**Hand-over after the customer visit: paint line for appliance housings**

The customer sprays sheet-metal housings by hand, and the finish varies with the painter. They want a six-axis spray painting arm that rides on their shuttle carriage and carries an automatic air gun. With similar lines we expect to sell 200 arms a year. The arm should cost us no more than 8,000 US dollars to make, without cabinet and gun.

**Work**
- Payload 6 kg, its centre of mass up to 100 mm in front of the tool flange and 80 mm off its axis. Count on 120 N when it speeds up.
- Reach 1.43 m from the waist axis to the wrist centre.
- 3 m/s at full reach between panels; swing the loaded gun through 90° in 0.5 s.
- Waist travel at least ±150°. The gun must swing ±120° from straight ahead and turn ±300° about the flange's axis.
- Return to a taught point within 0.2 mm.

**Fits**
- Carriage: four M16 bolts on a 260 mm square. The foot may be 360 mm wide, between two bellows; the space behind is free.
- Arm and gun together no heavier than 160 kg.
- Tool flange to ISO 9409-1-40-4-M6.
- The gun clamps on a 16 mm bar and takes four 8 mm hoses: paint, atomising air, fan air and pilot air.
- Drives stand in a cabinet outside the booth: 220 V, 1.5 kW. Air is at 5 to 7 bar.

**Conditions**
- Water-borne paint only; the booth is not an explosive area. Overspray settles everywhere and is wiped off daily.
- On a stop the arm must hold its position and the gun must shut.
- Running into an end of travel of the waist, shoulder or elbow at full speed must not cost a main part. The arm should work again within a shift.
- It must know its position after a holiday with the cabinet off.

The designer's answer:

**What the stretched arm asks of the shoulder**

The worst pose is the arm held out level, with the centre of the 6 kg load 1.49 m from the shoulder. I budget 16.5 kg for the upper arm, 16 for the elbow, 7 for the forearm and 2.5 for the wrist. About the shoulder that gives (16.5 x 0.29 + 16 x 0.62 + 7 x 1.13 + 2.5 x 1.33 + 6 x 1.49) x 9.81 = 342 N m. The same sum about the elbow gives 119 N m.

For the wrist, the load's centre lies 95 + 100 mm ahead of the bend axis and 80 mm to the side, so 211 mm away. That is 12.4 N m, and 13.5 with the wrist's own weight.

**Where the elbow's motor sits**

The links are 570 mm and 700 mm, with the forearm's axis 125 mm above the elbow's. With the shoulder 150 mm ahead of the waist, the reach is 150 + 570 + √(700² + 125²) = 1,431 mm.

The elbow motor and reducer could stay at the shoulder and pull a parallelogram rod. This saves 7.7 kg x 0.57 m x 9.81 = 43 N m, but adds a rod and open joints that collect paint. I put the drive in the elbow. The shoulder drive carries the 342 N m without a balancer, which also saves money.

The upper arm stands on one side only, so it swings back past the turret. The price is twist. An open channel with a screwed cover would have about a ninetieth of the torsion constant of a closed box, so the arm is a cored box 63 mm thick with 8 mm walls. It has mouths at the ends for the conduit and the hoses, and two hand holes under a cover.

**Three large joints**

| Axis | Motor | Ratio | Needs | Rated / peak |
|---|---|---|---|---|
| Waist | 750 W | 117 | inertia only | 224 / 670 N m |
| Shoulder | 1 kW | 105 | 342 N m | 400 / 1,029 N m |
| Elbow | 750 W | 121 | 119 N m | 167 / 412 N m |

A 750 W motor at the shoulder would give 2.39 x 105 x 0.8 = 201 N m, which is too little. All three use cycloidal reducers for their low play, and their main bearings carry the links. Their tilting ratings must be confirmed with the order; the arm and its load alone put about 410 N m on the waist's.

Stretched and loaded, the arm has about 46 kg m² about the waist. The peak torque brings it to 150°/s in 46 x 2.62 / 670 = 0.18 s.

The shoulder's carrier is held by six M12 screws on a 104 mm circle. At 60 kN each they hold 6 x 60 x 0.15 x 52 = 2,800 N m by friction. Their heads alone would press the aluminium at about 540 MPa, so a steel ring 5 mm thick lies under them and brings the average to about 52 MPa; the peak under the screws, which stand in two groups of three, must still be worked out.

**A wrist that carries its own motors**

Motors behind the elbow would need nested shafts and more gears. Two 100 W motors in the fork, 123 mm behind the bend axis, add only 1.1 kg x 0.58 m x 9.81 = 6 N m at the elbow. Each drives by a 6 mm belt under a side cover.

- **Bend:** a size 17 strain wave set gives 15 N m rated against 13.5. Size 14, at 7.8, would fail. With 120 N the need is 26 N m against a peak of 29.
- **Turn:** size 14 is enough here, with 4.7 N m against 7.8. Its crossed roller bearing sees up to 120 N x √(119² + 80²) mm = 17 N m and is rated at 63.
- **Roll:** a 200 W motor and a hollow strain wave gearbox give 25 N m against 13.5.

The roll needs a bearing far forward. A 35 x 95 x 15 crossed roller bearing in the nose takes about 103 N m, equal to 3.3 kN on its rollers against 22.3 kN static. The gearbox has its own bearing, and two stiff bearings in line would fight. A spring steel disc 0.8 mm thick joins them: stiff in torsion, yielding along the axis.

**Cables inside, hoses mostly outside**

The waist motor stands beside its reducer and drives it through gears, which leaves the middle free. Six cables rise through a liner of 41 mm bore and fill 37 % of it. About a metre lies free between clamps, so ±170° stays within the cable's 180° a metre. The wrist's four leads pass the hollow roll shaft and lie in six loose turns beyond it.

From the turret to the elbow the trunks run in a 36 mm conduit, sealed in a boss at each end. Paint and air hoses stay out of the base, the turret, the elbow and the forearm, so a split hose does not flood the drives. Only through the upper arm do they run inside, beside the sealed conduit. Their clips there are reached through the hand holes, and a drain lets a leak out.

The connectors sit behind the base, because bellows flank it.

**Hitting the end of travel**

The stretched arm brings ½ x 46 x 2.62² = 158 J at the waist. Rubber alone would pass that blow to the castings. Waist and shoulder therefore stop on 20 mm pins of soft S355. A pin bends at 20³/6 x 345 = 460 N m or more and stiffens to about 630, so 18° of bend takes some 175 J. It is then drawn by the thread in its end and replaced. The elbow has a necked pin that bends likewise and is drawn by its head. A waist drive that still pushes with 670 N m adds about 60 J, so that pin bends further. How far, the same sums for shoulder and elbow, and the jolt to the reducers further out must be worked out before release.

**Stopping, and remembering**

Every motor has a spring-applied brake. The pilot valve is closed at rest and vents the gun, whose spring shuts the needle. Two lithium cells in the connector box keep the encoders' turn counts. Each needs its own diode, so that one can be changed while the other holds.

**Making 200 a year**

A die at, say, 20,000 dollars would put 100 dollars on each casting in the first year. Sand castings need only patterns, so the large housings and links are sand cast and machined on their seats. That asks for 1.2° of draft, 3 mm of stock on most machined faces, and core openings.

Base and turret are ductile iron, cheap and stiff, since they load no lifting joint. From the shoulder outward the castings are A356. Small round housings are turned from 6061, and the wrist body is milled from a block. The six spur gears we cut are 16MnCr5, case hardened. Plates are laser cut. Motors, reducers, belts, bearings and seals are bought.

**Building and servicing it**

The turret is built with its reducer and set on the base. The shoulder drive and upper arm follow, then the elbow, built on a bench, then the forearm with its finished wrist. The wrist's leads are drawn in with the forearm. The other cables, the covers and the gun come last.

Plugs in the elbow and under the wrist covers let the forearm come off. A two-pin gauge in reamed 3 mm holes sets each axis to zero.

**Check against the brief**

| Target | Verdict |
|---|---|
| Reach 1.43 m | met, 1,431 mm |
| 6 kg, 120 N | within the ratings of all six drives on budgeted masses, bend is tightest; to be repeated with the masses as drawn and the drag of seals and hoses; tilting ratings of the three large reducers to be confirmed |
| 3 m/s | met, 3.7 m/s at the wrist centre |
| 90° in 0.5 s | met by calculation, about 0.4 s: 90/340 s at full speed and some 0.15 s for the ramps |
| Travel | met by the joints: waist ±170°, bend ±135°, turn ±360°; the hoses' loops to be tested over the whole travel |
| Return within 0.2 mm | to be tested; at full reach it is 0.48 arc minutes at the waist, which its reducer's lost motion must allow |
| 160 kg | met: 131 kg planned; the links as drawn add up to about 142 |
| Foot 360 mm, M16 square | met, 320 mm wide; the hoses bow out to about 370 mm from the middle, so the bellows' height must be asked for |
| Tool flange, gun bar, hoses | met |
| 220 V, 1.5 kW | to be tested over a paint cycle; the motors total 2.9 kW |
| Overspray | covers, seals and drains fitted; to be tested |
| Stop | brakes and venting valve fitted; times to be tested; the shoulder's brake must hold 342 / 105 = 3.3 N m, to be confirmed with the order |
| Crash | open until those sums are done, then to be tested |
| Position kept | met: a lithium cell of about 2 Ah gives the 0.3 mA for some nine months |
| 8,000 dollars | not costed yet, quotes needed; sand castings, no balancer and belt drives serve it |

Weak spots:
- 120 N sideways at the flange twists the upper arm by an estimated 1.6 mm there.
- The three wrist axes have no hard stops, so the controller must limit them or stops be added.
- The gun's bracket passes the fork with only 1.7 mm at full bend; a sand-cast fork can vary as much, so the spacer must grow or the fork be milled there.
- Nothing is purged, so solvent paint is ruled out.

design.py (build123d, millimetres) builds the pieces and their assembly, and ends with product, the parts list, where each made piece names the folder of its shop programs. Its other words: bodies: what moves as one, the first standing still; joins: how the copies of a body hold; joints: a tree, each at 0 in the pose drawn; stops: copies that meet at the end of a range; couples: gears, screws, belts and cables; springs: their two ends; cables: drawn only; order: each copy with the way it comes from, and how far; show: about six seconds of the product at work; stands: false if it is held, hung or bolted down; mounted: what a wall, door or bench holds; yearly: how many are made in a year; spec: the ratings, loads, sizes and flows of such a product; drives: what moves each axis; tools: tool points with their payload; tolerances: datums, sizes and fits that matter, by piece. Part 1 of 6:

FILE: design.py
"""Six-axis spray painting arm: 6 kg, 1.43 m reach, with an automatic air spray gun."""

import functools
import math
from typing import NamedTuple

from build123d import *


# ---------------------------------------------------------------- Shop sizes
STOCK = 3  # on cast faces that are machined
DRAFT = 1.2  # degrees, from the parting
BLEND = 6  # where the bodies of a casting meet
FIT = 0.04  # comes off every spigot and shaft that slips into its bore
TIGHT = 0.01  # on the seats of pressed bearing rings (k5, M7), and on dowels and keys
SLIP = FIT / 2  # play of the hubs on the wrist's shafts, and of bearing rings that slide into place
FLOAT, NIP = 0.1, 0.15  # axial: left between faces that must not meet, and under a cover that clamps a bearing's ring
LEAD = 0.5  # lead-in chamfer
EDGE_BREAK = 0.3  # on the cut edges that a hand meets: milled or turned, and filed where no cutter reaches; not drawn
SLOT_RUN = 1  # a dowel's slot is so much longer than wide: it clocks a piece that a spigot or another dowel locates
BACKLASH = 0.1
PITCH = {3: 0.5, 4: 0.7, 5: 0.8, 6: 1, 8: 1.25, 10: 1.5, 12: 1.75}
CLEAR = {3: 3.4, 4: 4.5, 5: 5.5, 6: 6.6, 8: 9, 10: 11, 12: 13.5}
SPOT = {3: 6, 4: 8, 5: 10, 6: 12, 8: 16, 10: 20, 12: 20}  # counterbores and spot faces
HEAD = {3: (5.5, 2.5), 4: (7, 3), 5: (8.5, 4), 6: (10, 5), 8: (13, 6), 10: (16, 8), 12: (18, 10)}  # ISO 4762: head, key
RIGHT, LEFT, FRONT, BACK, UP, DOWN = (1, 0, 0), (-1, 0, 0), (0, 1, 0), (0, -1, 0), (0, 0, 1), (0, 0, -1)


def facing(at, way, turn=0):
    """The place at a point whose z looks along way, turned about it by so many degrees."""
    across = FRONT if abs(Vector(way).X) > 0.99 else Vector(RIGHT) - Vector(way) * Vector(way).X
    return Plane(at, across, way).location * Rot(0, 0, turn)


def ring(place, pcd, count, start=0):
    """Points on a bolt circle."""
    return [(place * Rot(0, 0, start + 360 * k / count) * Pos(pcd / 2, 0, 0)).position for k in range(count)]


class Screws(NamedTuple):
    """A set of like screws. Points lie on the face where the thread starts; the heads bear grip further along way."""
    size: int
    length: float
    grip: float
    points: list
    way: tuple  # one direction, or a list with one for each point
    kind: str = "ISO4762"

    @property
    def depth(self):
        return math.ceil(2 * (self.length - self.grip + 1.5 * PITCH[self.size])) / 2

    def holes(self, piece=Location()):
        ways = self.way if isinstance(self.way, list) else [self.way] * len(self.points)
        return [piece.inverse() * facing(point, way) for point, way in zip(self.points, ways)]

    def seats(self, piece=Location()):
        return [hole * Pos(0, 0, self.grip) for hole in self.holes(piece)]

    def threads(self, piece, depth=None):
        return [thread(self.size, hole.position, (hole * Pos(0, 0, -(depth or self.depth))).position) for hole in self.holes(piece)]


class Seat(NamedTuple):
    """Bores in line, widest first: (diameter, depth under the mouth), and True on those that fit."""
    mouth: Location
    steps: list

    def led_in(self, k):
        """A narrow step before a bore leads into it by itself."""
        return bool(self.steps[k][2:]) and (k == 0 or self.steps[k - 1][0] - self.steps[k][0] > 20)


def radial(size, length, grip, place, d, count, start=0):
    """Countersunk screws round a spigot of diameter d."""
    points = ring(place, d, count, start)
    return Screws(size, length, grip, points, [(point - place.position).normalized() for point in points], "ISO10642")


def on_rim(place, d, turn=0):
    """The place on a rim of diameter d whose z looks outward."""
    return place * Rot(0, 0, turn) * facing((d / 2, 0, 0), RIGHT)


def slant(length):
    """What draft takes off over a length."""
    return length * math.tan(math.radians(DRAFT))


def thread(size, start, end, male=False, pitch=None):
    return {"male": male, "d": size, "pitch": pitch or PITCH[size], "from": [round(v, 3) for v in start], "to": [round(v, 3) for v in end]}


# ---------------------------------------------------------------- Axes
SHOULDER_Y, SHOULDER_Z = 150, 450
UPPER_ARM = 570
ROLL_Z = 125  # the forearm's axis above the elbow's
FOREARM = 700  # elbow to wrist centre
FLANGE_Y = 95  # wrist centre to tool flange
POSE = {"waist": -10, "shoulder": -2, "elbow": -23.5, "bend": -68}
TRAVEL = {"waist": (-170, 170), "shoulder": (-155, 90), "elbow": (-85, 125), "roll": (-180, 180), "bend": (-135, 135), "twist": (-360, 360)}
OVERRUN = {"waist": 1, "shoulder": 2, "elbow": 2}  # from each end of the travel to its buffer; the elbow's conduit would meet the upper arm at 130 degrees
PAD = (22, 20, 5)  # hard rubber buffer of the waist's stop
# Waist and shoulder stop on pins of soft steel. A pin holds its drive's peak torque. Hit at full speed it bends, at 470 to 630 N m and by some 18 degrees,
# which takes 175 J and spares the castings; it is then drawn by the thread in its end, and changed
CRASH_PIN = (20, 95)
CRASH_PIN_THREAD = Screws(10, 12, 0, [(0, 0, CRASH_PIN[1])], UP)

# Each link's frame: x along the level axes, y forward.
BASE = Location()
TURRET = Rot(0, 0, POSE["waist"])
ARM = TURRET * Pos(0, SHOULDER_Y, SHOULDER_Z) * Rot(POSE["shoulder"], 0, 0)
ELBOW = ARM * Pos(0, 0, UPPER_ARM) * Rot(POSE["elbow"], 0, 0)
FORK_AT = Pos(0, FOREARM, ROLL_Z)
FORK = ELBOW * FORK_AT
WRIST = FORK * Rot(POSE["bend"], 0, 0)


# ---------------------------------------------------------------- Bought drives
class Motor(NamedTuple):
    """An AC servo motor with a square flange."""
    name: str
    frame: float
    corner: float
    flange: float
    pcd: float
    screw: int
    screws: int
    pilot: float
    pilot_length: float
    shaft: float
    shaft_length: float
    stator: float  # from the flange to the end of each section
    brake: float
    length: float
    key: tuple  # width and length
    grams: int

    @property
    def large(self):
        """It has sockets, and a thread in its shaft's end; the smallest frame has flying leads."""
        return self.frame > 40

    @property
    def o_ring(self):
        """Bore and cord of the O-ring on its pilot, where it closes a grease room."""
        return self.pilot, self.pilot_length // 3


class Cycloid(NamedTuple):
    """A cycloidal reducer with two cranks, measured back from its output face."""
    name: str
    flange: float
    body: float
    carrier: float
    tail: float
    bore: float
    levels: tuple  # front of the case, both faces of its flange, its back, the carrier's back
    pcd: float
    module: float
    pinion: int
    wheel: int
    cord: float  # of its O-rings
    grams: int

    @property
    def cranks(self):
        return self.module * (self.pinion + self.wheel) / 2

    @property
    def rib(self):
        return self.cranks + CRANK_D / 2 + 1.5


class Wave(NamedTuple):
    """A strain wave component set. The circular spline seats on z = 0, and the cup hangs below."""
    name: str
    d: float
    pcd: float
    screws: int
    pitch_d: float
    cup: float
    boss: float
    boss_t: float
    boss_pcd: float
    dowel_pcd: float
    shaft: float
    grams: int


SERVO = "AC servo motor 200 V {}, with oil seal, 24 V brake and absolute encoder"
MOTOR_130 = Motor(SERVO.format("1 kW, 4.77 N m, up to 3000 rpm, 130 frame"), 130, 26, 12, 145, 8, 4, 110, 6, 22, 55, 92, 122, 148, (6, 25), 7400)
MOTOR_80 = Motor(SERVO.format("750 W, 2.39 N m, up to 4500 rpm, 80 frame"), 80, 10, 8, 90, 6, 4, 70, 3, 19, 35, 88, 122, 150, (6, 25), 3000)
MOTOR_60 = Motor(SERVO.format("200 W, 0.64 N m, up to 6000 rpm, 60 frame"), 60, 8, 6, 70, 4, 4, 50, 3, 14, 30, 52, 82, 105, (5, 16), 1250)
MOTOR_40 = Motor(SERVO.format("100 W, 0.32 N m, up to 6000 rpm, 40 frame"), 40, 4, 6, 46, 4, 2, 30, 2.5, 8, 25, 48, 73, 92, (3, 10), 550)
SHAFT_THREAD = 14
KEYWAY = {6: (3.5, 2.8), 5: (3, 2.3), 3: (1.8, 1.4)}  # DIN 6885: depth in the shaft and in the hub
RV_40 = Cycloid("cycloidal reducer size 40E, 105 to 1, 412 N m", 190, 160, 144, 120, 40, (8, 15, 39, 68, 76), 175, 1, 20, 52, 2, 9300)
RV_20 = Cycloid("cycloidal reducer size 20E, 121 to 1, 167 N m", 145, 124, 110, 96, 36, (8, 14, 34, 58, 65), 135, 0.7, 20, 60, 1.5, 4700)
RV_PINS = 40  # crank turns to one of the carrier
CRANK_GEAR, CRANK_D = (6, 14), 14  # the gear's faces lie under the output face
WAVE_17 = Wave("strain wave reducer, size 17 short cup set with cross-drilled inward hub, 80 to 1, 15 N m", 60, 54, 8, 43.2, 12, 27, 2.5, 19, 21, 8, 130)
WAVE_14 = Wave("strain wave reducer, size 14 cup set with cross-drilled inward hub, 80 to 1, 7.8 N m", 50, 44, 6, 35.6, 17.5, 23, 3, 17, 18.5, 6, 90)
WAVE_W, WAVE_BORE, WAVE_HUB, WAVE_RATIO = 6, 11, 5, 80
CUP_SCREW, CUP_DOWEL = 4, 3  # each cup is centred in its bore, and has six screws and two dowels with diamond heads, whose lands bear along the circle
DIAMOND = (4.5, 2.4)  # the rhombus to which such a head is ground
BEARING_688, BEARING_685, BEARING_6806, BEARING_6710, BEARING_6712 = (8, 16, 5), (5, 11, 5), (30, 42, 7), (50, 62, 6), (60, 75, 7)  # bore, outside, width
ROLL_BEARING, TWIST_BEARING = (35, 95, 15), (25, 41, 8)  # crossed rollers
TRACK = {BEARING_688: 10.6, BEARING_685: 6.9, BEARING_6806: 33.8, BEARING_6710: 53.8, BEARING_6712: 65.2, ROLL_BEARING: 66, TWIST_BEARING: 32.4}  # over the inner rings
SET_SCREW, HUB_OF_SMALL = (3, 4), 16  # a key of the motor's size drives each pulley, and a set screw keeps its place
HUB_PIN = (2, 14, 0.4)  # ISO 8752: diameter, length, wall; it takes the torque and the thrust of a wave generator or mitre gear
LUG_T, LUG_END, LUG_BARREL, EARTH_WASHER = 1.7, 16, 4.8, (5.3, 10, 0.6)  # ring terminal for 4 mm2
NIPPLE_L, VENT_L = 5.5, 8  # the threads of grease inlets and relief plugs
WAIST_SEAL, ROLL_GEAR_SEAL, ROLL_SEAL, WRIST_SEAL, TWIST_SEAL = (50, 72, 7), (40, 50, 5), (75, 100, 10), (8, 16, 4), (30, 37, 4)
LEFT_BEND_SEAL, RIGHT_BEND_SEAL = (55, 63, 5), (35, 45, 4)


def motor_screws(motor, place, length):
    return Screws(motor.screw, length, motor.flange, ring(place, motor.pcd, motor.screws, 45), -Plane(place).z_dir)


def gland(d, cord):
    """The step at a bore's mouth in which a spigot's O-ring is squeezed."""
    return d + 1.6 * cord, 1.3 * cord


def face_gland(bore, cord, room=2.2):
    """The recess in which an O-ring is squeezed between two faces; round a spigot it needs more room."""
    return bore + room * cord, 0.75 * cord


def earth_screw(point, way):
    """It holds a ring terminal and a toothed washer on bare metal."""
    return Screws(5, 10, LUG_T + EARTH_WASHER[2], [point], way)


def motor_gland(motor, place):
    return Seat(facing(place.position, -Plane(place).z_dir), [gland(*motor.o_ring)])


# ---------------------------------------------------------------- Base
BASE_D, BASE_H, BASE_WALL = 308, 200, 9
FOOT_D, FOOT_H, LUG_W, LUG_REACH = 320, 20, 52, 210
FOOT_TOP = FOOT_H + 2  # as cast, round the bolts' seats
FOOT_SQUARE, FOOT_HOLE, FOOT_SPOT = 260, 18, 32  # four M16
FOOT_HOLES = ring(Pos(0, 0, FOOT_H), FOOT_SQUARE * math.sqrt(2), 4, 45)
FOOT_DOWELS = [Seat(facing(point, DOWN), [(8, 12)]) for point in ring(BASE, 304, 2)]
FLOOR_D, FLOOR_T, FLOOR_SUNK, FLOOR_EAR = 284, 3, 7, (22, 166)  # the sheet under the harness hangs by four ears in the foot: their width and reach
FLOOR_AT = Pos(0, 0, FLOOR_SUNK - FLOOR_T)
FLOOR_SCREWS = Screws(5, 10, FLOOR_T, ring(Pos(0, 0, FLOOR_SUNK), 312, 4, 45), DOWN, "ISO7380")
DECK = (114, 130)  # the floor that carries the waist reducer
DECK_BOSS_D, DECK_UNDER, DECK_TOP = 176, 108, 138
DECK_PLUGS = Screws(8, 10, -0.5, ring(Pos(0, 0, DECK[1]), 230, 4, 45), UP, "ISO4026")  # close the holes by which the casting is held
DRAIN, DRAINS = (8, 22), [on_rim(Pos(0, 0, DECK[1] + 3), BASE_D, turn) for turn in (90, 150)]  # the well over the deck drains to the outside
NECK_W, NECK_Y, NECK_H = 142, -180, 190
NECK_ROOM = (100, -158, 28, 172)  # width, back wall, bottom, top
NECK_WINDOW = (60, 100)  # width and top
BOX_W, BOX_Z, BOX_DEPTH, BOX_WALL, BOX_BACK = 140, (18, 190), 72, 5, 10
PLATE_W, PLATE_H, PLATE_T, PLATE_Z, PLATE_SUNK, PLATE_CORNER = 106, 124, 4, 90, 4, 14
PLATE_Y = NECK_Y - BOX_DEPTH + PLATE_SUNK
BOX_WINDOW = (96, 98)
BOX_AT = facing((0, NECK_Y, PLATE_Z), BACK)
PLATE_AT = facing((0, PLATE_Y, PLATE_Z), BACK)
BOX_SCREWS = Screws(6, 75, 64, [(x, NECK_Y, z) for x in (-59, 59) for z in (32, 176)], BACK)
PLATE_SCREWS = Screws(4, 10, PLATE_T, [(x, PLATE_Y, PLATE_Z + z) for x in (-40, 0, 40) for z in (-56, 56)], BACK, "ISO7380")
SOCKET_X, SOCKET_CUTOUT, HAN_LEVERS = (-30, 30), (35, 60), 57  # Han 10 B: cut-out 35 x 60, four M4 on 32 x 83, 57 over the levers
HAN_BODY, HAN_FLANGE, HAN_SOCKET_H, HAN_HOOD_H, HAN_GLAND_H, HAN_INSERT = (43, 73), 93, 29, 57, 27, 8
SOCKETS_AT = [PLATE_AT * Pos(x, 0, PLATE_T) for x in SOCKET_X]
SOCKET_SCREWS = Screws(4, 8, 4, [(place * Pos(x, y, 0)).position for place in SOCKETS_AT for x in (-16, 16) for y in (-41.5, 41.5)], BACK)
# The battery board stands on the back of a hatch in the box's left side, and comes out with it on its leads
HATCH, HATCH_T, HATCH_WINDOW, HATCH_PAD = (128, 58), 4, (104, 44), 2
HATCH_AT = facing((-BOX_W / 2 - HATCH_PAD, NECK_Y - 33, sum(BOX_Z) / 2), LEFT, 90)
HATCH_SCREWS = Screws(4, 10, HATCH_T, [(HATCH_AT * Pos(x, y, 0)).position for x in (-57.5, 57.5) for y in (-21, 21)], LEFT, "ISO7380")
BOARD, BOARD_HOLES, BOARD_T, STANDOFF_H = (98, 40), (90, 32), 1.6, 6
BOARD_AT = HATCH_AT * Rot(0, 180, 0) * Pos(0, 0, STANDOFF_H)
BOARD_POINTS = [(x * BOARD_HOLES[0] / 2, y * BOARD_HOLES[1] / 2) for x in (-1, 1) for y in (-1, 1)]
CELL_X, CELL_ROWS, CELL_PEGS, PEG_HOLE = -26, (9.5, -9.5), [(2.75, 6), (49.2, -6)], 2.6  # two AA holders
BOARD_HOLE, BOARD_PLUG, BOARD_PLUG_PITCH = 3.2, (40, -5), 2.5
STANDOFFS = Screws(3, HATCH_T, 0, [(BOARD_AT * Pos(x, y, -STANDOFF_H)).position for x, y in BOARD_POINTS], RIGHT)
BOARD_SCREWS = Screws(3, 6, BOARD_T, [(BOARD_AT * Pos(x, y, 0)).position for x, y in BOARD_POINTS], RIGHT)
BASE_EARTH = earth_screw((57, NECK_Y, 56), BACK)
STOP, STOP_FOOT, STOP_ROOT = (84, 22, 42), 16, 3  # a foot, and a tooth whose faces lie as the turret's pin meets them
STOP_ANGLE = 180 - TRAVEL["waist"][1] - OVERRUN["waist"]
STOP_AT = Pos(0, -169, NECK_H)
STOP_SCREWS = Screws(8, 18, 7.5, [(STOP_AT * Pos(x, 0, 0)).position for x in (-32, 32)], UP)
STOP_DOWELS = [STOP_AT * Pos(x, 0, 0) for x in (-14, 14)]
WAIST_PIN_SEAT = Seat(facing((0, -STOP_AT.position.Y, 268), DOWN), [(CRASH_PIN[0], 35)])  # the pin hangs from a boss on the turret's front
WAIST_PIN_BOSS, WAIST_PIN_SPOT, WAIST_PAD_Z = (46, 130, 191, 314), 24, 220  # the boss: width, back, front, top
WAIST_PADS_AT = [Rot(0, 0, side * STOP_ANGLE) * facing((-side * (CRASH_PIN[0] / 2 + PAD[2]), -168.7, WAIST_PAD_Z), (side, 0, 0), 90) for side in (-1, 1)]

# ---------------------------------------------------------------- Waist drive
WAIST_REDUCER = "hollow cycloidal reducer size 50C, 32.54 to 1, 490 N m"
WAIST_RATIO = 32.54
RV50_AT = Pos(0, 0, 134)
RV50_FLANGE, RV50_BODY, RV50_CARRIER, RV50_LEVELS = 222, 182, 160, (8, 26, 50, 64, 68)  # up from the carrier's face
RV50_SLEEVE = [(26, 16), (35, 16), (35, 68.5), (48, 68.5), (48, 74), (33, 74), (33, 87), (32, 87), (32, 89), (30 + TIGHT / 2, 89), (30 + TIGHT / 2, 96, -LEAD), (26, 96)]
RV50_INPUT_T, RV50_RIB = 5.5, 56
DISC_Z, DISC_TOP, DISC_SEAT = 202, 240, 184
WAIST_CARRIER_SCREWS = Screws(10, 45, 26, ring(RV50_AT, 125, 9, 10), DOWN)
WAIST_CASE_SCREWS = Screws(10, 40, 24, ring(Pos(0, 0, DISC_SEAT), 204, 8, 22.5), DOWN)
WAIST_DOWEL = RV50_AT * Rot(0, 0, 30) * Pos(62.5, 0, 0)
DOWEL, DOWEL_DEPTH = (8, 20), 11
CARRIER_SEAT = Seat(Pos(0, 0, DECK_TOP), [(RV50_CARRIER, 4, True), (WAIST_SEAL[0], DECK_TOP - DECK_UNDER)])
WAIST_SEAT = Seat(facing((0, 0, DISC_SEAT), DOWN), [gland(RV50_BODY, 2), (RV50_BODY, 20, True), (154, 38), (BEARING_6712[1] + SLIP, 46, True), (WAIST_SEAL[1], 54, True), (64, 61)])
WAIST_MODULE, WAIST_WHEEL, WAIST_PINION = 2, 72, 20
WAIST_MOTOR_AT = facing((0, -WAIST_MODULE * (WAIST_WHEEL + WAIST_PINION) / 2, DISC_TOP), DOWN)
WAIST_ROTOR_AT = WAIST_MOTOR_AT * Rot(0, 0, 180 / WAIST_PINION)
WAIST_MOTOR_SEAT = Seat(facing(WAIST_MOTOR_AT.position, UP), [gland(*MOTOR_80.o_ring), (MOTOR_80.pilot, 3.5, True), (48, 37)])
WAIST_MOTOR_SCREWS = motor_screws(MOTOR_80, WAIST_MOTOR_AT, 16)
WAIST_WHEEL_AT, WAIST_WHEEL_W, WAIST_WHEEL_BORE = Pos(0, 0, 208), 12, 66
WAIST_WHEEL_SCREWS = Screws(5, 12, 6.5, ring(WAIST_WHEEL_AT, 82, 6), UP)
WAIST_BEARING_AT, WAIST_SEAL_AT = Pos(0, 0, 223), WAIST_SEAT.mouth * Pos(0, 0, -WAIST_SEAT.steps[-2][1])
TUBE_AT, TUBE_BORE, TUBE_FLANGE, TUBE_TOP = Pos(0, 0, DECK_UNDER), 45, (82, 6), 138
LINER_BORE, LINER_BELL, LINER_BARB = 41, (57, 8), 0.4  # the bell's diameter and length
TUBE_SCREWS = Screws(5, 16, TUBE_FLANGE[1], ring(TUBE_AT, 69, 4, 45), DOWN)
TUBE_RING = (WAIST_SEAL[0], 2)  # seals the tube in the carrier
TUBE_GLAND = Seat(facing(RV50_AT.position, DOWN), [gland(*TUBE_RING)])
# Grease enters at the turret's rim, over the reducer, and leaves under it through the carrier and the deck.
WAIST_NIPPLE, WAIST_INLET, NIPPLE_POCKET = Screws(6, NIPPLE_L, 0, [(-141, 0, 217)], LEFT), 66, (20, 15)
WAIST_VENT, WAIST_OUTLET = Screws(8, VENT_L, 0, [(-152, 0, sum(DECK) / 2)], LEFT), 84
OUTLET_D, OUTLET_RING, OUTLET_AT = 6, (7, 1.5), RV50_AT * Pos(-70, 0, 0)
OUTLET_SEAT = Seat(OUTLET_AT, [face_gland(*OUTLET_RING), (OUTLET_D, 13)])
POWER_LEAD_D, ENCODER_LEAD_D, POWER_TRUNK_D, SIGNAL_TRUNK_D, WRIST_LEAD_D, MOTOR_LEAD_D, EARTH_D = 11, 7, 14, 9, 5.5, 4, 4
HARNESS_D = 35
HARNESS = [(d, ring(BASE, HARNESS_D - d - 2, 1, turn)[0]) for d, turn in zip((*[POWER_LEAD_D, ENCODER_LEAD_D] * 2, POWER_TRUNK_D, SIGNAL_TRUNK_D), (262, 210, 158, 106, -13, 61))]  # as they lie in the tube
HARNESS_PLATE, HARNESS_PLATE_T, SPACER, CLAMP_L = (88, 72), 3, (10, 90), 8
HARNESS_PLATE_AT = Pos(0, 0, DISC_TOP + SPACER[1])
HARNESS_SCREWS = Screws(5, 100, SPACER[1] + HARNESS_PLATE_T, [(x, y, DISC_TOP) for x in (-36, 36) for y in (-28, 28)], UP)
RELIEF_PLATE, RELIEF_Z, RELIEF_BOSS = (94, 52), 58, (14, 2)  # in the base's neck
RELIEF_SCREWS = Screws(5, 12, HARNESS_PLATE_T, [(x, NECK_ROOM[1] - RELIEF_BOSS[1], RELIEF_Z) for x in (-39, 39)], BACK)
RELIEF_AT = facing((0, RELIEF_SCREWS.points[0][1] - HARNESS_PLATE_T, RELIEF_Z), FRONT)
HARNESS_CLAMPS_AT = [RELIEF_AT, HARNESS_PLATE_AT * Pos(0, 0, HARNESS_PLATE_T)]  # a metre of harness lies free between them, most of it in a loop round the base's floor


class Pinion(NamedTuple):
    """A pinion keyed on a motor's shaft; lengths run from the motor's flange."""
    motor: Motor
    module: float
    teeth: int
    hub: float
    start: float
    face: tuple
    screw: int


PINION_SCREW_L = 6
WAIST_GEAR = Pinion(MOTOR_80, WAIST_MODULE, WAIST_PINION, 34, 4, (19, 33), 5)

# ---------------------------------------------------------------- Turret
DISC_D, DISC_BOSS_D, PLATEAU_Y = 310, 248, 53  # the plateau carries the whole rim of the hood
SHIPPING_SCREWS = Screws(8, 20, 0, [(-86, 104, DISC_Z), (-120, 68, DISC_Z)], DOWN)  # threads for the bracket that locks the arm in transport
LIFTING_EYE = Screws(12, 20.5, 0, [(18, SHOULDER_Y, 545)], UP)  # for a DIN 580 eye bolt, 340 kg, over the mass centre of the arm as folded for transport
EYE_SPOT = 32
TURRET_EARTH = earth_screw((56, -92, DISC_TOP), UP)
UPRIGHT = [(56, 222), (136, 222), (140, 262, 40), (230, 406), (SHOULDER_Y, SHOULDER_Z), (56, SHOULDER_Z)]
BUTTRESS = [(56, 222), (136, 222), (140, 262, 40), (180, 326, 14), (56, 362, 14)]
UPRIGHT_ROOM = [(65, 248, 8), (128, 248, 8), (132, 266, 30), (158, 322, 8), (65, 350, 8)]
UPRIGHT_X, UPRIGHT_WALL, CORE_HOLE = (-66, 56), 8, 50
CORE_HOLE_AT = facing((0, UPRIGHT[0][0], 296), BACK)  # closed by a rubber plug
SHOULDER_BARREL_D = 194
ARM_FACE = 100  # both reducers' output faces, from the middle plane
SHOULDER_FACE = ARM_FACE - RV_40.levels[2]
SHOULDER_SPIGOT = (174, -5, -21)  # diameter, shoulder, end
CAP_LAND = 1  # the milled shoulder of a motor cover stands so far over the cast end of its barrel
SHOULDER_MOTOR_X, SHOULDER_RECESS = 8, (136, 32)


def on_shoulder(x, way=RIGHT):
    return facing((x, SHOULDER_Y, SHOULDER_Z), way)


SHOULDER_SEAT = Seat(on_shoulder(SHOULDER_FACE), [gland(RV_40.body, RV_40.cord), (RV_40.body, 30, True), (128, 39), (MOTOR_130.pilot, 56)])
SHOULDER_CASE_SCREWS = Screws(8, 35, 24, ring(on_shoulder(SHOULDER_FACE), RV_40.pcd, 16, 11.25), RIGHT)
SHOULDER_MOTOR_AT = on_shoulder(SHOULDER_MOTOR_X)
SHOULDER_MOTOR_SCREWS = motor_screws(MOTOR_130, SHOULDER_MOTOR_AT, 25)
SHOULDER_MOTOR_GLAND = motor_gland(MOTOR_130, SHOULDER_MOTOR_AT)
SHOULDER_VENT, SHOULDER_OUTLET = Screws(6, VENT_L, 0, [(18, SHOULDER_Y + 30, SHOULDER_Z + 89)], UP), 46  # on the motor's side of the reducer
# A horn under the shoulder carries two pins with polyurethane sleeves; each meets one flank of the upper arm at an end of its travel
HORN_X, HORN_ROOT, HORN = 80, 24, [(53, 404, 18), (53, 322, 12), (116, 316, 14), (134, 352, 14)]
FLANK_AT, HORN_SLEEVE_X = (82.5, 81), 92  # a pin's middle as the arm meets it: across the arm and along it
HORN_PIN_SEATS = [Seat(Pos(0, SHOULDER_Y, SHOULDER_Z) * Rot(end - side * OVERRUN["shoulder"], 0, 0) * facing((HORN_X, side * FLANK_AT[0], FLANK_AT[1]), RIGHT), [(CRASH_PIN[0], 45)])
                  for end, side in zip(TRAVEL["shoulder"], (1, -1))]


class Cap(NamedTuple):
    """A round motor cover that slips over a spigot."""
    d: float
    length: float
    bore: float
    seat: float
    edge: float


CAP_WALL = 4.5
SHOULDER_CAP = Cap(184, 146, SHOULDER_SPIGOT[0], 17, 18)
SHOULDER_CAP_AT = on_shoulder(SHOULDER_SPIGOT[1], LEFT)
SHOULDER_CAP_SCREWS = radial(5, 12, 4.8, SHOULDER_CAP_AT * Pos(0, 0, 8), SHOULDER_CAP.bore, 2, 60)
SHOULDER_CABLE_X, CABLE_HOLE = -38, 32  # the way from the hood into the shoulder cover, which passes the leads' plugs

HOOD_W, HOOD_Y, HOOD_TOP, HOOD_WALL, HOOD_EDGE = 154, (-142, 50), (404, 458, 492), 5, 13  # top: at the back, the middle and the front
HOOD_BOX = (126, 330)  # the low box on the right: its side and top
HOOD_PAD, HOOD_PAD_X = [(-62, 349, 6), (50, 346), (50, 472), (-62, 428, 6)], 86
HOOD_PAD_ROOM = [(-56, 355, 4), (43, 352, 4), (43, 462, 4), (-56, 424, 4)]
HOOD_RAIL = (-102, -112, 252)  # side, back end, top
HOOD_SLOT, HOOD_SLOT_FOOT = (22, 338, 382, 10, 1.5), 18  # x, bottom, top, width, depth; and the length of its foot
HOOD_RAIL_SCREWS = Screws(6, 20, 10.5, [(-90, y, DISC_TOP) for y in (-96, -16)], UP, "ISO10642")
HOOD_BOX_SCREWS = Screws(6, 95, 85, [(106, y, DISC_TOP) for y in (-96, -16)], UP)
BOSS_D, BOSS_L, BOSS_FLANGE, CONDUIT_D = 74, 27, 7, 36
CONDUIT_SEAL, CONDUIT_SEAL_ROOM, CONDUIT_RIB = (43, 12), (44.5, 10.2), (1.5, 4)  # diameter and length, free and in the boss; height and pitch of its ribs
WEEP_D, HOOD_DRAINS = 6, [Pos(x, -120, DISC_TOP) for x in (-55, 55)]  # the hood's floor drains into the base's well, out of the spray
TURRET_BOSS_AT = facing((HOOD_BOX[0], -56, 288), RIGHT)


def boss_screws(place):
    return Screws(4, 14, BOSS_FLANGE, ring(place, 63, 4, 45), RIGHT)


def conduit_screw(place):
    """Its point enters a groove of the conduit."""
    return Screws(4, 6, -1, [(place * Pos(-CONDUIT_D / 2 - 7, 0, 19)).position], BACK, "ISO4026")


TURRET_BOSS_SCREWS, TURRET_CONDUIT_SCREW = boss_screws(TURRET_BOSS_AT), conduit_screw(TURRET_BOSS_AT)

# ---------------------------------------------------------------- Upper arm
ARM_X = (97, 103, 160)  # inner face, parting, outer face
ARM_HUBS, ARM_SHANK, ARM_EDGE, ARM_WALL = (176, 148), (126, 102), 13, 8  # at the shoulder and at the elbow
ARM_PADS, ARM_PAD_X, ARM_FLOOR_X = (160, 126), 95, 116
ARM_ANVIL = 110  # the shoulder hub's solid floor runs up so far between the flanks, where the stop pins meet them
ARM_DRAIN = facing((ARM_FLOOR_X + 10, 0, -ARM_HUBS[0] / 2), DOWN)
ARM_MOUTHS = [[(-66, -66, 65), (66, -66, 65), (66, 22, 70), (20, 155, 22), (-20, 155, 22), (-66, 22, 70)], [(20, 420, 20), (52, 548, 50), (52, 622, 51), (-52, 622, 51), (-52, 548, 50), (-20, 420, 20)]]
ARM_WINDOWS = [(-22, 26, 198, 250, 10), (-22, 26, 340, 378, 10)]  # between its mouths the arm is a closed box, with a hand hole over each pair of clips
ARM_COVER, ARM_COVER_Z, ARM_COVER_T = 76, (118, 458), 3
ARM_COVER_AT = facing((ARM_X[2], 0, sum(ARM_COVER_Z) / 2), RIGHT)
ARM_COVER_SCREWS = Screws(4, 10, ARM_COVER_T, [(ARM_X[2], y, z) for y in (-32, 32) for z in (160, 290, 420)], RIGHT, "ISO7380")
CARRIERS_AT = [facing((ARM_FACE, 0, z), RIGHT) for z in (0, UPPER_ARM)]
ARM_SEATS = [Seat(facing((ARM_PAD_X, 0, z), LEFT), [(rv.carrier, ARM_FACE - ARM_PAD_X, True)]) for z, rv in ((0, RV_40), (UPPER_ARM, RV_20))]


def carrier_screws(place, size, length, pcd, plate):
    """Three screws of class 12.9 in each cheek of a carrier, clear of the crank gears; their heads bear on a steel ring."""
    return Screws(size, length, ARM_FLOOR_X - ARM_FACE + plate[2], [ring(place, pcd, 2, turn)[k] for turn in (62, 90, 118) for k in (0, 1)], RIGHT)


PRESSURE_RINGS = [(80, 128, 5), (63, 97, 4)]  # bore, outside, thickness
PRESSURE_RINGS_AT = [facing((ARM_FLOOR_X, 0, z), RIGHT) for z in (0, UPPER_ARM)]
SHOULDER_CARRIER_SCREWS = carrier_screws(CARRIERS_AT[0], 12, 40, 104, PRESSURE_RINGS[0])
ELBOW_CARRIER_SCREWS = carrier_screws(CARRIERS_AT[1], 8, 35, 80, PRESSURE_RINGS[1])
HOLE_RINGS = [(14, 2), (10, 1.5)]  # an O-ring round each carrier screw keeps the grease out of its hole
HOLE_GLANDS = [[Seat(facing(point, LEFT), [face_gland(*size)]) for point in screws.points] for size, screws in zip(HOLE_RINGS, (SHOULDER_CARRIER_SCREWS, ELBOW_CARRIER_SCREWS))]
CARRIER_DOWELS = [place * Pos(0, -y, 0) for place, y in zip(CARRIERS_AT, (31, 26))]
ARM_NIPPLES = Screws(6, NIPPLE_L, 0, [(ARM_FLOOR_X, -26, z) for z in (0, UPPER_ARM)], RIGHT)
CLIP_LEGS, CLIP_BAND = 2.2, 2.8
CONDUIT_CLIP_SCREWS = Screws(6, 10, CLIP_LEGS, [(ARM_X[0] + ARM_WALL, 19, z) for z in (223, 350)], RIGHT, "ISO7380")
ARM_CLIP_SCREWS = Screws(5, 8, CLIP_LEGS, [(ARM_X[0] + ARM_WALL, 10, z) for z in (207, 368)], RIGHT)  # for the hoses
ARM_EARTH, ARM_EARTH_SPOT = earth_screw((ARM_X[0] + ARM_WALL - 0.5, 8, 239), RIGHT), (1, 25, 232, 246, 6.5)
# A pin with a polyurethane sleeve on the arm swings between two hardened pins on the elbow housing
STOP_PIN, STOP_PIN_R, STOP_PIN_BOSS, BUFFER = (20, 50), 91, 36, (34, 24)
# The arm's pin is of soft steel. Hit at full speed it bends in its neck and spares the castings; it is then drawn by its head, and changed
ARM_PIN_NECK_D, ARM_PIN_ROOT_R, ARM_PIN_HEAD_L = 13, 3, 12
ARM_BUFFER = (BUFFER[0], ARM_PIN_HEAD_L)
STOP_PIN_BORE = STOP_PIN[0] - 3 * TIGHT  # reamed under size, so that the pins stay tight in warm aluminium
ARM_PIN_SEAT = Seat(facing((ARM_X[0], 0, UPPER_ARM - STOP_PIN_R), LEFT), [(STOP_PIN_BORE, 23)])


class InputGear(NamedTuple):
    """A sleeve keyed on a motor's shaft, with the teeth at its tip; lengths run from the motor's flange."""
    motor: Motor
    reducer: Cycloid
    sleeve: float
    reach: float  # from the motor's flange to the reducer's output face

    @property
    def face(self):
        return self.reach - CRANK_GEAR[1] - 1, self.reach - CRANK_GEAR[0] - 1


GEAR_START, GEAR_SCREW, BROACH_RELIEF = 8, 5, (3.5, 4)

# ---------------------------------------------------------------- Elbow
ELBOW_BARREL_D, ELBOW_FACE = 150, ARM_FACE - RV_20.levels[2]
ELBOW_SPIGOT = (134, -66, -80)
ELBOW_MOTOR_X, ELBOW_ROOM_D, ELBOW_ROOM_TOP, ELBOW_RECESS = 14, 120, 45, (84, 11)
ELBOW_W, ELBOW_Y, ELBOW_Z, ELBOW_CORNER = 128, (-75, 38), (22, 190), 34
ELBOW_ROOM = [(-55, 42, 8), (22, 42, 8), (22, 94, 8), (55, 94, 8), (55, 180, 25), (-55, 180, 25)]  # x and z


def on_elbow(x, way=RIGHT):
    return facing((x, 0, 0), way)


def on_roll(y, way=FRONT):
    return facing((0, y, ROLL_Z), way)


ELBOW_SEAT = Seat(on_elbow(ELBOW_FACE), [gland(RV_20.body, RV_20.cord), (RV_20.body, 25, True), (102, 33), (MOTOR_80.pilot, 55, True)])
ELBOW_CASE_SCREWS = Screws(6, 30, 20, ring(on_elbow(ELBOW_FACE), RV_20.pcd, 16, 11.25), RIGHT)
ELBOW_MOTOR_AT = on_elbow(ELBOW_MOTOR_X)
ELBOW_MOTOR_SCREWS = motor_screws(MOTOR_80, ELBOW_MOTOR_AT, 18)
ELBOW_MOTOR_GLAND = motor_gland(MOTOR_80, ELBOW_MOTOR_AT)
ELBOW_VENT, ELBOW_OUTLET = Screws(6, VENT_L, 0, [(25, 69, -20)], FRONT), 44  # on the motor's side of the reducer
PIN_SPAN = OVERRUN["elbow"] + math.degrees(2 * math.asin((STOP_PIN[0] + BUFFER[0]) / 4 / STOP_PIN_R))
ELBOW_PIN_TURNS = [-90 - end + side * PIN_SPAN for end, side in zip(TRAVEL["elbow"], (1, -1))]
RIB_X, RIB_W, RIB_PIN_L, PIN_END = 50, 52, 80, 86  # the front pin stands on a rib, which lies back from the reducer's face to clear the jaws
ELBOW_PIN_SEATS = [Seat(on_elbow(x) * Rot(0, 0, turn) * Pos(STOP_PIN_R, 0, 0), [(STOP_PIN_BORE, x + length - PIN_END)])
                   for turn, x, length in zip(ELBOW_PIN_TURNS, (RIB_X, ELBOW_W / 2), (RIB_PIN_L, STOP_PIN[1]))]
ELBOW_CAP = Cap(144, 114, ELBOW_SPIGOT[0], 15, 22)
ELBOW_CAP_AT = on_elbow(ELBOW_SPIGOT[1], LEFT)
ELBOW_CAP_SCREWS = radial(5, 12, 4.8, ELBOW_CAP_AT * Pos(0, 0, 7.5), ELBOW_CAP.bore, 3, 90)
SHOULDER_GEAR = InputGear(MOTOR_130, RV_40, 34, ARM_FACE - SHOULDER_MOTOR_X)
ELBOW_GEAR = InputGear(MOTOR_80, RV_20, 32, ARM_FACE - ELBOW_MOTOR_X)
ELBOW_BOSS_AT = facing((ELBOW_FACE, -36, 122), RIGHT)
ELBOW_BOSS_SCREWS, ELBOW_CONDUIT_SCREW = boss_screws(ELBOW_BOSS_AT), conduit_screw(ELBOW_BOSS_AT)
REAR_FLANGE, REAR_DEPTH, REAR_INSET, REAR_WALL = 7, 59, 11, 4
REAR_AT = facing((0, ELBOW_Y[0], sum(ELBOW_Z) / 2), BACK)
REAR_SCREWS = Screws(4, 14, REAR_FLANGE - 1, [(x, ELBOW_Y[0], z) for x in (-59, 59) for z in (45, 97, 149)], BACK)
VALVE = (32, 62, 24)
VALVE_AT = Pos(0, -41, 192)
VALVE_LEAD, VALVE_LEAD_D = Seat(VALVE_AT * Pos(0, -10, 0), [(8, 14)]), 4
VALVE_SCREWS = Screws(4, 30, VALVE[2], [(VALVE_AT * Pos(x, 20, 0)).position for x in (-11, 11)], UP)
VALVE_PORTS_AT = [facing((0, side * VALVE[1] / 2, VALVE[2] / 2), (0, side, 0)) for side in (-1, 1)]
ELBOW_CLIP_D, ELBOW_WALL = 15, ELBOW_W / 2 + ELBOW_ROOM[0][0]  # on the left wall a clip nips the paint and fan hoses, between the elbow's slack and the roll's
ELBOW_CLIP_SCREW = Screws(5, 8, CLIP_LEGS, [(-ELBOW_W / 2, -45, 144)], LEFT)
ELBOW_CLIP_AT = ELBOW_CLIP_SCREW.holes()[0] * Rot(0, 0, -90)

# ---------------------------------------------------------------- Roll drive
ROLL_REDUCER = "strain wave gearbox, size 20 with a 21 mm hollow shaft and crossed rollers, 50 to 1, 25 N m"
ROLL_RATIO = 50
ROLL_FACE, ROLL_WALL_Y = 45, -10  # the reducer's seat and the motor's
ROLL_AT = on_roll(ROLL_FACE)
SHF_FLANGE, SHF_BODY, SHF_OUTPUT, SHF_INPUT, SHF_SHAFT, SHF_BORE = (95, 8), (74, 25.5), (62, 19), (34, 31.5), 26, 21
SHF_CUP, SHF_PILOT, SHF_PILOT_L, SHF_PCD = 21, 28, 6, 46
ROLL_CASE_RING = (SHF_BODY[0], 1.5)
ROLL_SEAT = Seat(ROLL_AT, [gland(*ROLL_CASE_RING), (SHF_BODY[0], 37, True), (ROLL_GEAR_SEAL[1], 37 + ROLL_GEAR_SEAL[2], True), (20, ROLL_FACE - ROLL_WALL_Y + STOCK)])
ROLL_CASE_SCREWS = Screws(3, 14, SHF_FLANGE[1], ring(ROLL_AT, 84, 12, 15), FRONT)
ROLL_MODULE, ROLL_WHEEL, ROLL_PINION = 1, 60, 40
ROLL_MOTOR_OFFSET = (-14, -48)  # x and z from the axis: one centre distance
ROLL_MOTOR_AT = facing((ROLL_MOTOR_OFFSET[0], ROLL_WALL_Y, ROLL_Z + ROLL_MOTOR_OFFSET[1]), FRONT)
ROLL_MESH = math.degrees(math.atan2(-ROLL_MOTOR_OFFSET[1], ROLL_MOTOR_OFFSET[0]))
ROLL_ROTOR_AT = ROLL_MOTOR_AT * Rot(0, 0, ROLL_MESH + 180 / ROLL_PINION)
ROLL_INPUT_AT = ROLL_AT * Rot(0, 0, ROLL_MESH)
ROLL_MOTOR_SEAT = Seat(facing(ROLL_MOTOR_AT.position, BACK), [gland(*MOTOR_60.o_ring), (MOTOR_60.pilot, 3.5, True), (44, 32)])
ROLL_MOTOR_SCREWS = motor_screws(MOTOR_60, ROLL_MOTOR_AT, 12)
ROLL_WALL_PADS = [(-47, 19, 44, 110, 8), (-34, 34, 96, 174, 8)]  # x and z of what is faced behind the motor and the plug block
ROLL_GEAR = Pinion(MOTOR_60, ROLL_MODULE, ROLL_PINION, 28, 8, (19, 27), 4)
ROLL_NIPPLE, ROLL_VENT = (Screws(6, length, 0, [(1 - ELBOW_W / 2, 14, z)], LEFT) for length, z in ((NIPPLE_L, 90), (VENT_L, 146)))  # to the pinion, and from the wheel
ROLL_GREASE_WAY = 36
ROLL_WHEEL_W, ROLL_WHEEL_WEB, ROLL_WHEEL_HUB = 8, 4.5, 5
ROLL_WHEEL_AT = ROLL_INPUT_AT * Pos(0, 0, -SHF_INPUT[1] - ROLL_WHEEL_WEB)
ROLL_WHEEL_SCREWS = Screws(3, 8, ROLL_WHEEL_WEB, ring(ROLL_WHEEL_AT * Pos(0, 0, ROLL_WHEEL_WEB), 27.5, 6), BACK)
SLEEVE_AT = on_roll(ROLL_WALL_Y)
SLEEVE = [(8.5, -2, -1), (14, -2), (14, 0), (10.04, 0), (10.04, 13.1), (10.4, 13.1), (10.4, 13.7), (9.75, 16), (9.75, 80), (9.2, 80), (8.5, 77.5)]  # its barb catches behind the wall
SLEEVE_CLAMP_AT, SLEEVE_WAYS = SLEEVE_AT * Pos(0, 0, SLEEVE[0][1]), [(WRIST_LEAD_D, Vector(x, y, 0)) for x in (-3.1, 3.1) for y in (-3.1, 3.1)]
PLUG_BLOCK = (60, 24, 20)
PLUG_BLOCK_AT = facing((0, ROLL_WALL_Y, 158), BACK)
PLUG_BLOCK_SCREWS = Screws(4, 10, 4, [(PLUG_BLOCK_AT * Pos(x, 0, 0)).position for x in (-25, 25)], BACK)

# ---------------------------------------------------------------- Forearm
NOSE_FLANGE, NOSE_D, NOSE_COLLAR, NOSE_L, NOSE_BORE = (126, 16), 103, (107, 44), 260, (90, 72)
NOSE_SEAT = NOSE_L - 26  # the roll bearing's shoulder
NOSE_SCREWS = Screws(5, 25, NOSE_FLANGE[1], ring(ROLL_AT, 116, 8, 22.5), FRONT)
ROLL_BEARING_AT = ROLL_AT * Pos(0, 0, NOSE_SEAT)
NOSE_PLUGS = Screws(6, 5, -0.3, ring(ROLL_BEARING_AT * Pos(0, 0, ROLL_BEARING[2] / 2), NOSE_COLLAR[0], 2), [RIGHT, LEFT], "ISO4026")  # the bearing's grease inlet and vent
ROLL_BEARING_SCREWS = Screws(4, 18, 10.6, ring(ROLL_BEARING_AT, 83, 8, 22.5), FRONT)
# The front bearing locates the forearm. A spring disc joins the shaft to the reducer: it is stiff in torsion, and yields along the axis.
# The shaft's bore slides on the reducer's pilot, which alone centres it. Each side of the disc has eight screws, and two dowels in radial slots;
# the shaft's tongue lies in a slot of the hub and clocks it, and the hub's screws carry the torque
ROLL_DISC_AT, ROLL_DISC_T, ROLL_DISC_D, ROLL_DISC_SLOTS, ROLL_DISC_SPOKE = ROLL_AT * Pos(0, 0, SHF_OUTPUT[1]), 0.8, 83, (57, 65), 10
ROLL_DISC_BORE, TONGUE_PLAY = SHF_PILOT + 0.5, 0.2
ROLL_SHAFT_AT = ROLL_DISC_AT * Pos(0, 0, ROLL_DISC_T)
ROLL_SHAFT_L, ROLL_SHAFT_D, ROLL_SHAFT_BORE, ROLL_SHAFT_FLANGE = NOSE_SEAT - SHF_OUTPUT[1] - ROLL_DISC_T, 35, 24, (57, 16)
SPIDER_T, SPIDER_ARM, SPIDER_HUB, SPIDER_RELIEF = 10, 9, 38, 1.5  # the shaft's four arms touch the disc's rim only
SPIDER_HEAD, ROLL_TONGUE, ROLL_SPIGOT_L = (30, 23), (12, 5), 9.8  # an arm's head: its start and width; the tongue: its width and height
ROLL_SHAFT_SCREWS = Screws(4, 8, ROLL_DISC_T, ring(ROLL_DISC_AT, SHF_PCD, 8, 22.5), FRONT)
ROLL_DISC_PCD, ROLL_DOWEL, ROLL_DOWEL_OUT = 74, (4, 10), 2
ROLL_DISC_SCREWS = Screws(4, 10, ROLL_DISC_T, [point for turn in (-11, 11) for point in ring(ROLL_SHAFT_AT, ROLL_DISC_PCD, 4, turn)], BACK)
OUTPUT_DOWELS, SPIDER_DOWELS = [facing(point, FRONT) for point in ring(ROLL_DISC_AT, SHF_PCD, 2, 45)], [facing(point, BACK) for point in ring(ROLL_SHAFT_AT, ROLL_DISC_PCD, 2)]
DRIVER_HOLE = 5.5
HUB_AT = ROLL_BEARING_AT * Pos(0, 0, ROLL_BEARING[2])
HUB_L, HUB_D, HUB_COLLAR, HUB_BORE, HUB_FLOOR = 122, (80, 77), (90, 14, 32), 60, 10
HUB_SCREWS = Screws(4, 35, ROLL_BEARING[2] + HUB_FLOOR, ring(ROLL_BEARING_AT, 45, 8), FRONT)
TUBE_Y = (HUB_AT * Pos(0, 0, HUB_L)).position.Y - FOREARM  # the forearm's shoulder, from the wrist centre

SPIGOT_L, FOREARM_BORE, FOREARM_D = 8, 45, 68
FOREARM_FLANGE, FOREARM_PCD, HUB_FLANGE_L = (HUB_COLLAR[0], 10), 80, 16
FOREARM_SCREWS = Screws(5, 20, FOREARM_FLANGE[1], ring(HUB_AT * Pos(0, 0, HUB_L), FOREARM_PCD, 8, 22.5), FRONT)
FOREARM_DOWEL, FOREARM_DOWEL_AT = (5, 16), HUB_AT * Pos(0, FOREARM_PCD / 2, HUB_L)
FOREARM_CLAMP_AT, FOREARM_CLAMP_L, FOREARM_CLAMP_PCD = facing((0, -186, 0), FRONT), 10, 20
FORK_BACK, FORK_H, FORK_CORNER, FORK_SIDE, FORK_FLOOR = -170, 103, 22, 53, 41
FORK_GAP, FORK_THROAT = 70, -93
MOTOR_WINDOW = (-146, -99, -44, 44, 4)
FORK_POCKETS, FORK_POCKET_D = [(-159, -80, -44.5, 44.5, 6), (-100, 0, -36, 36, 6)], 82
# Each wrist motor's two plugs lie under the cover at its tail, beside the other motor's belt; a notch leads there from the bore
FORK_FLOORS_AT, LEAD_NOTCH, LEAD_NOTCH_DEPTH = [facing((side * FORK_FLOOR, 0, 0), (side, 0, 0)) for side in (-1, 1)], (-158.5, -139, 0, 16, 5.5), 28
WRIST_PLUG, PLUG_BOOT, PLUG_RIB, PLUG_PITCH, PLUG_HEIGHT = (12, 10, 30), (8, 10), (0.8, 2), 14.4, 12
HOLDER_T, HOLDER_WALL, HOLDER_BARB, HOLDER_FOOT = 10, 2, 0.8, (27, 12, 3)
PLUG_HOLDER_AT = Pos(-98, 18, 0)
WRIST_PLUGS_AT = [PLUG_HOLDER_AT * facing((-PLUG_BOOT[1] - PLUG_RIB[1] - FLOAT, side * PLUG_PITCH / 2, PLUG_HEIGHT + WRIST_PLUG[1] / 2), RIGHT) for side in (-1, 1)]  # power and brake; encoder
PLUG_HOLDER_SCREWS = [Screws(3, 8, HOLDER_FOOT[2], [(floor * PLUG_HOLDER_AT * Pos(x, 0, 0)).position for x in (14.5, 22.5)], Plane(floor).z_dir) for floor in FORK_FLOORS_AT]
LID_FLANGE, LID_H, LID_WALL, LID_DOME, LID_STOCK = 4.5, 18.5, 3.5, (34, 24), 2
LID_BULGE = [(-152, -42, 18), (-105, -42, 60), (28, -26, 24), (28, 26, 24), (-105, 42, 60), (-152, 42, 18)]
LID_POINTS = [(y, side * z) for y, z in ((-164, 24), (-58, 44), (32.5, 32.5)) for side in (-1, 1)]
LIDS_AT = [facing((side * FORK_SIDE, 0, 0), (side, 0, 0)) for side in (-1, 1)]
LID_SCREWS = [Screws(4, 12, LID_FLANGE - 0.5, [(side * FORK_SIDE, y, z) for y, z in LID_POINTS], (side, 0, 0), "ISO7380") for side in (-1, 1)]
HOSE_D, HOSE_CLIP_D = 8, 20
CLIP_PAD, CLIP_PAD_X = (-168, -149, 36, FORK_H / 2 + 1), 32  # at the back of the fork, out of the gun's sweep
FORK_CLIP_SCREW = Screws(5, 8, CLIP_LEGS, [(-8, sum(CLIP_PAD[:2]) / 2, CLIP_PAD[3])], UP)
FORK_EARTH = earth_screw((-23, sum(CLIP_PAD[:2]) / 2, CLIP_PAD[3]), UP)

# ---------------------------------------------------------------- Wrist drives
BELT_PITCH, BELT_TEETH, BELT_W, PULLEY_TEETH = 3, 105, 6, (20, 24)
BELT_CENTRES, BELT_X, MOTOR_Z = 124.485, 62, 22
BELT_BACK, BELT_LAND, BELT_TOOTH = 0.8, 0.38, [(0.35, 1.15), (0.65, 0.94), (0.88, 0.55), (1.1, 0)]  # HTD 3M
PULLEY_HUB, PULLEY_FACE, PULLEY_L = 5.5, 7, 14.5
MOTOR_Y = -math.sqrt(BELT_CENTRES**2 - MOTOR_Z**2)
WRIST_MOTORS_AT = [facing((side * FORK_FLOOR, MOTOR_Y, -side * MOTOR_Z), (side, 0, 0)) for side in (-1, 1)]  # bend on the left, twist on the right
WRIST_MOTOR_SCREWS = [motor_screws(MOTOR_40, place, 10) for place in WRIST_MOTORS_AT]
MOTOR_PLATE, MOTOR_PLATE_T, MOTOR_SLIDE = (-34.5, 40, -21, 21, 5), 4, 2
MOTOR_PLATE_POINTS = [(x, y) for x in (-28.5, 33.5) for y in (-13, 13)]
MOTOR_PLATE_SCREWS = [Screws(4, 10, MOTOR_PLATE_T, [(place * Pos(x, y, 0)).position for x, y in MOTOR_PLATE_POINTS], Plane(place).z_dir) for place in WRIST_MOTORS_AT]
WRIST_W, WRIST_D, WRIST_FACE = 68, 76, 38
JOURNAL_X, LAND_END = 28, FORK_GAP / 2 - 0.5 - FORK_FLOOR  # the outer face of both wrist bearings; outside each, a lip seal runs on its housing
BEND_HOUSING_AT, BEND_SPIGOT, BEND_FLANGE = facing((-FORK_FLOOR, 0, 0), LEFT), 64, (80, 6.5)
BEND_HOUSING_SCREWS = Screws(3, 12, BEND_FLANGE[1], ring(BEND_HOUSING_AT, 72, 8, 22.5), LEFT)
BEND_WAVE_AT = BEND_HOUSING_AT * Pos(0, 0, -1)
BEND_CAP_AT, BEND_CAP_T, BEND_CAP_CROWN = BEND_WAVE_AT * Pos(0, 0, WAVE_W), 3, (44, 6.5)
SPLINE_RING = (46, 1)  # on each face of the circular spline
BEND_SPLINE_SCREWS = Screws(3, 14, WAVE_W + BEND_CAP_T, ring(BEND_WAVE_AT, WAVE_17.pcd, WAVE_17.screws), LEFT)
BEND_CUP_X = BEND_WAVE_AT.position.X + WAVE_17.cup
BEND_CUP_AT, BEND_DOWEL_L = facing((BEND_CUP_X, 0, 0), LEFT), 8
BEND_CUP_SCREWS = Screws(CUP_SCREW, 12, WAVE_17.boss_t, ring(BEND_CUP_AT, WAVE_17.boss_pcd, 6), LEFT)
BEND_DOWEL_SEATS = [Seat(facing(point, LEFT), [(CUP_DOWEL, BEND_DOWEL_L - WAVE_17.boss_t + 0.5)]) for point in ring(BEND_CUP_AT, WAVE_17.dowel_pcd, 2, 90)]
CROSS_HOUSING_AT, CROSS_SPIGOT, CROSS_FLANGE = facing((FORK_FLOOR, 0, 0), RIGHT), 44, (64, 6)
SHIM_T = 0.5  # under the cross housing; ground or swapped at assembly, to take the end play out of the wrist bearings
CROSS_HOUSING_SCREWS = Screws(4, 12, CROSS_FLANGE[1], ring(CROSS_HOUSING_AT, 54, 4, 45), RIGHT)
TINE_SEATS = [Seat(place, [(d, FORK_FLOOR - FORK_GAP / 2 + 1, True)]) for place, d in ((BEND_HOUSING_AT, BEND_SPIGOT), (CROSS_HOUSING_AT, CROSS_SPIGOT))]
MITRE_TEETH, MITRE_FACE, MITRE_BACK, MITRE_HUB, MITRE_BORE = 20, 4.5, 20, 14, 6  # module 1; the hub's back lies 20 from the apex
MITRE_PIN_Z = 16
INNER_BEARING, OUTER_BEARING, TWIST_FRONT_BEARING, PILOT_BEARING = 21, 47, 39, 25  # the near face of each small bearing, from the wrist centre
LIP_D, SHOULDER_D, GEAR_ROOM = 13, 10, 26
WRIST_SEAL_AT = facing((0, 0, OUTER_BEARING + BEARING_688[2] + 1 + WRIST_SEAL[2]), DOWN)
BEND_BEARING_SEAT = Seat(facing((-WRIST_W / 2, 0, 0), LEFT), [(*LEFT_BEND_SEAL[1:], True), (BEARING_6710[1] - TIGHT, WRIST_W / 2 - JOURNAL_X + BEARING_6710[2], True)])
BEND_RELIEF = (WAVE_17.boss, 58, -21)  # the groove round the cup's boss, and its floor
BEND_PILOT_SEAT = Seat(BEND_CUP_AT, [(BEARING_685[1] - TIGHT, 3, True), (8, 4)])
CROSS_SEAT = Seat(facing((WRIST_W / 2, 0, 0), RIGHT), [(*RIGHT_BEND_SEAL[1:], True), (BEARING_6806[1] - TIGHT, WRIST_W / 2 - JOURNAL_X + BEARING_6806[2], True), (38, 14), (GEAR_ROOM, 47)])
TWIST_SEAT = Seat(facing((0, WRIST_FACE, 0), FRONT), [(WAVE_14.d, 4), (GEAR_ROOM, WRIST_FACE, True)])
TWIST_AT = facing((0, WRIST_FACE, 0), FRONT)
TWIST_D, TWIST_L, TWIST_RING_T, CARTRIDGE_T = 67, 42, 5, 8
TWIST_PILOT, TWIST_RING_STEP = 2, (48, 3)  # the clamp ring is centred by the bearing, and its screws' heads lie on a step 12 behind the flange's face
NOSE_RING, FLANGE_RING = (WAVE_14.d, 1), (TWIST_BEARING[1], 1)
TWIST_WAVE_AT = facing((0, WRIST_FACE + CARTRIDGE_T + WAVE_W, 0), BACK)
TWIST_SPLINE_SCREWS = Screws(3, 20, CARTRIDGE_T + WAVE_W, ring(TWIST_WAVE_AT, WAVE_14.pcd, WAVE_14.screws), BACK)
TWIST_SCREWS = Screws(4, 55, TWIST_L + TWIST_RING_STEP[1], [point for turn in (55, 125) for point in ring(TWIST_AT, 58.5, 2, turn)], FRONT)  # clear of the left wrist bearing's seat
TWIST_RING_AT = TWIST_AT * Pos(0, 0, TWIST_L)
OUTPUT_AT, OUTPUT_L = facing((0, TWIST_WAVE_AT.position.Y + WAVE_14.cup, 0), FRONT), 7.5
TWIST_CUP_SCREWS = Screws(CUP_SCREW, 18, WAVE_14.boss_t + OUTPUT_L + FLOAT, ring(OUTPUT_AT * Pos(0, 0, OUTPUT_L + FLOAT), WAVE_14.boss_pcd, 6), BACK)  # through cup and shaft into the tool flange
TWIST_DOWEL_L, TWIST_DOWELS = 14, [facing(point, FRONT) for point in ring(OUTPUT_AT, WAVE_14.dowel_pcd, 2, 90)]
# Each grease room of the wrist has two plugs: a nipple takes the place of one, and the other comes out.
CAP_PLUG = Screws(5, 5, -0.3, ring(BEND_CAP_AT * Pos(0, 0, BEND_CAP_CROWN[1]), 34, 1, 90), LEFT, "ISO4026")
BODY_PLUGS = Screws(5, 5, -0.3, [(-17, -WRIST_D / 2, 0), (0, 0, WRIST_D / 2), (0, 0, -WRIST_D / 2)], [BACK, UP, DOWN], "ISO4026")
BODY_WAYS, BEND_OUTLET = (21, 27, 27), Seat(facing((BEND_RELIEF[2], -22, 0), LEFT), [(4, 5)])
TWIST_PLUGS, TWIST_WAY = Screws(5, 5, -0.3, ring(TWIST_AT * Pos(0, 0, 24), TWIST_D, 2, 90), [DOWN, UP], "ISO4026"), 17

# ---------------------------------------------------------------- Tool flange, ISO 9409-1-40-4-M6, and gun
TOOL_AT = facing((0, FLANGE_Y, 0), FRONT)
TOOL_D, TOOL_T, TOOL_PCD, TOOL_RECESS, TOOL_DOWEL = 50, 9, 40, (25, 6), (6, 35)
TOOL_L = FLANGE_Y - OUTPUT_AT.position.Y - OUTPUT_L - FLOAT  # it stops short of the shaft, so that its screws clamp the bearing's ring
TOOL_NECK = FLANGE_Y - WRIST_FACE - TWIST_L
TOOL_DOWEL_AT = TOOL_AT * Pos(-TOOL_PCD / 2, 0, 0)
GUN_SPACER = (20, 23)  # bore and length; it keeps the bracket clear of the fork at both ends of the bend
BRACKET_AT = TOOL_AT * Pos(0, 0, GUN_SPACER[1])
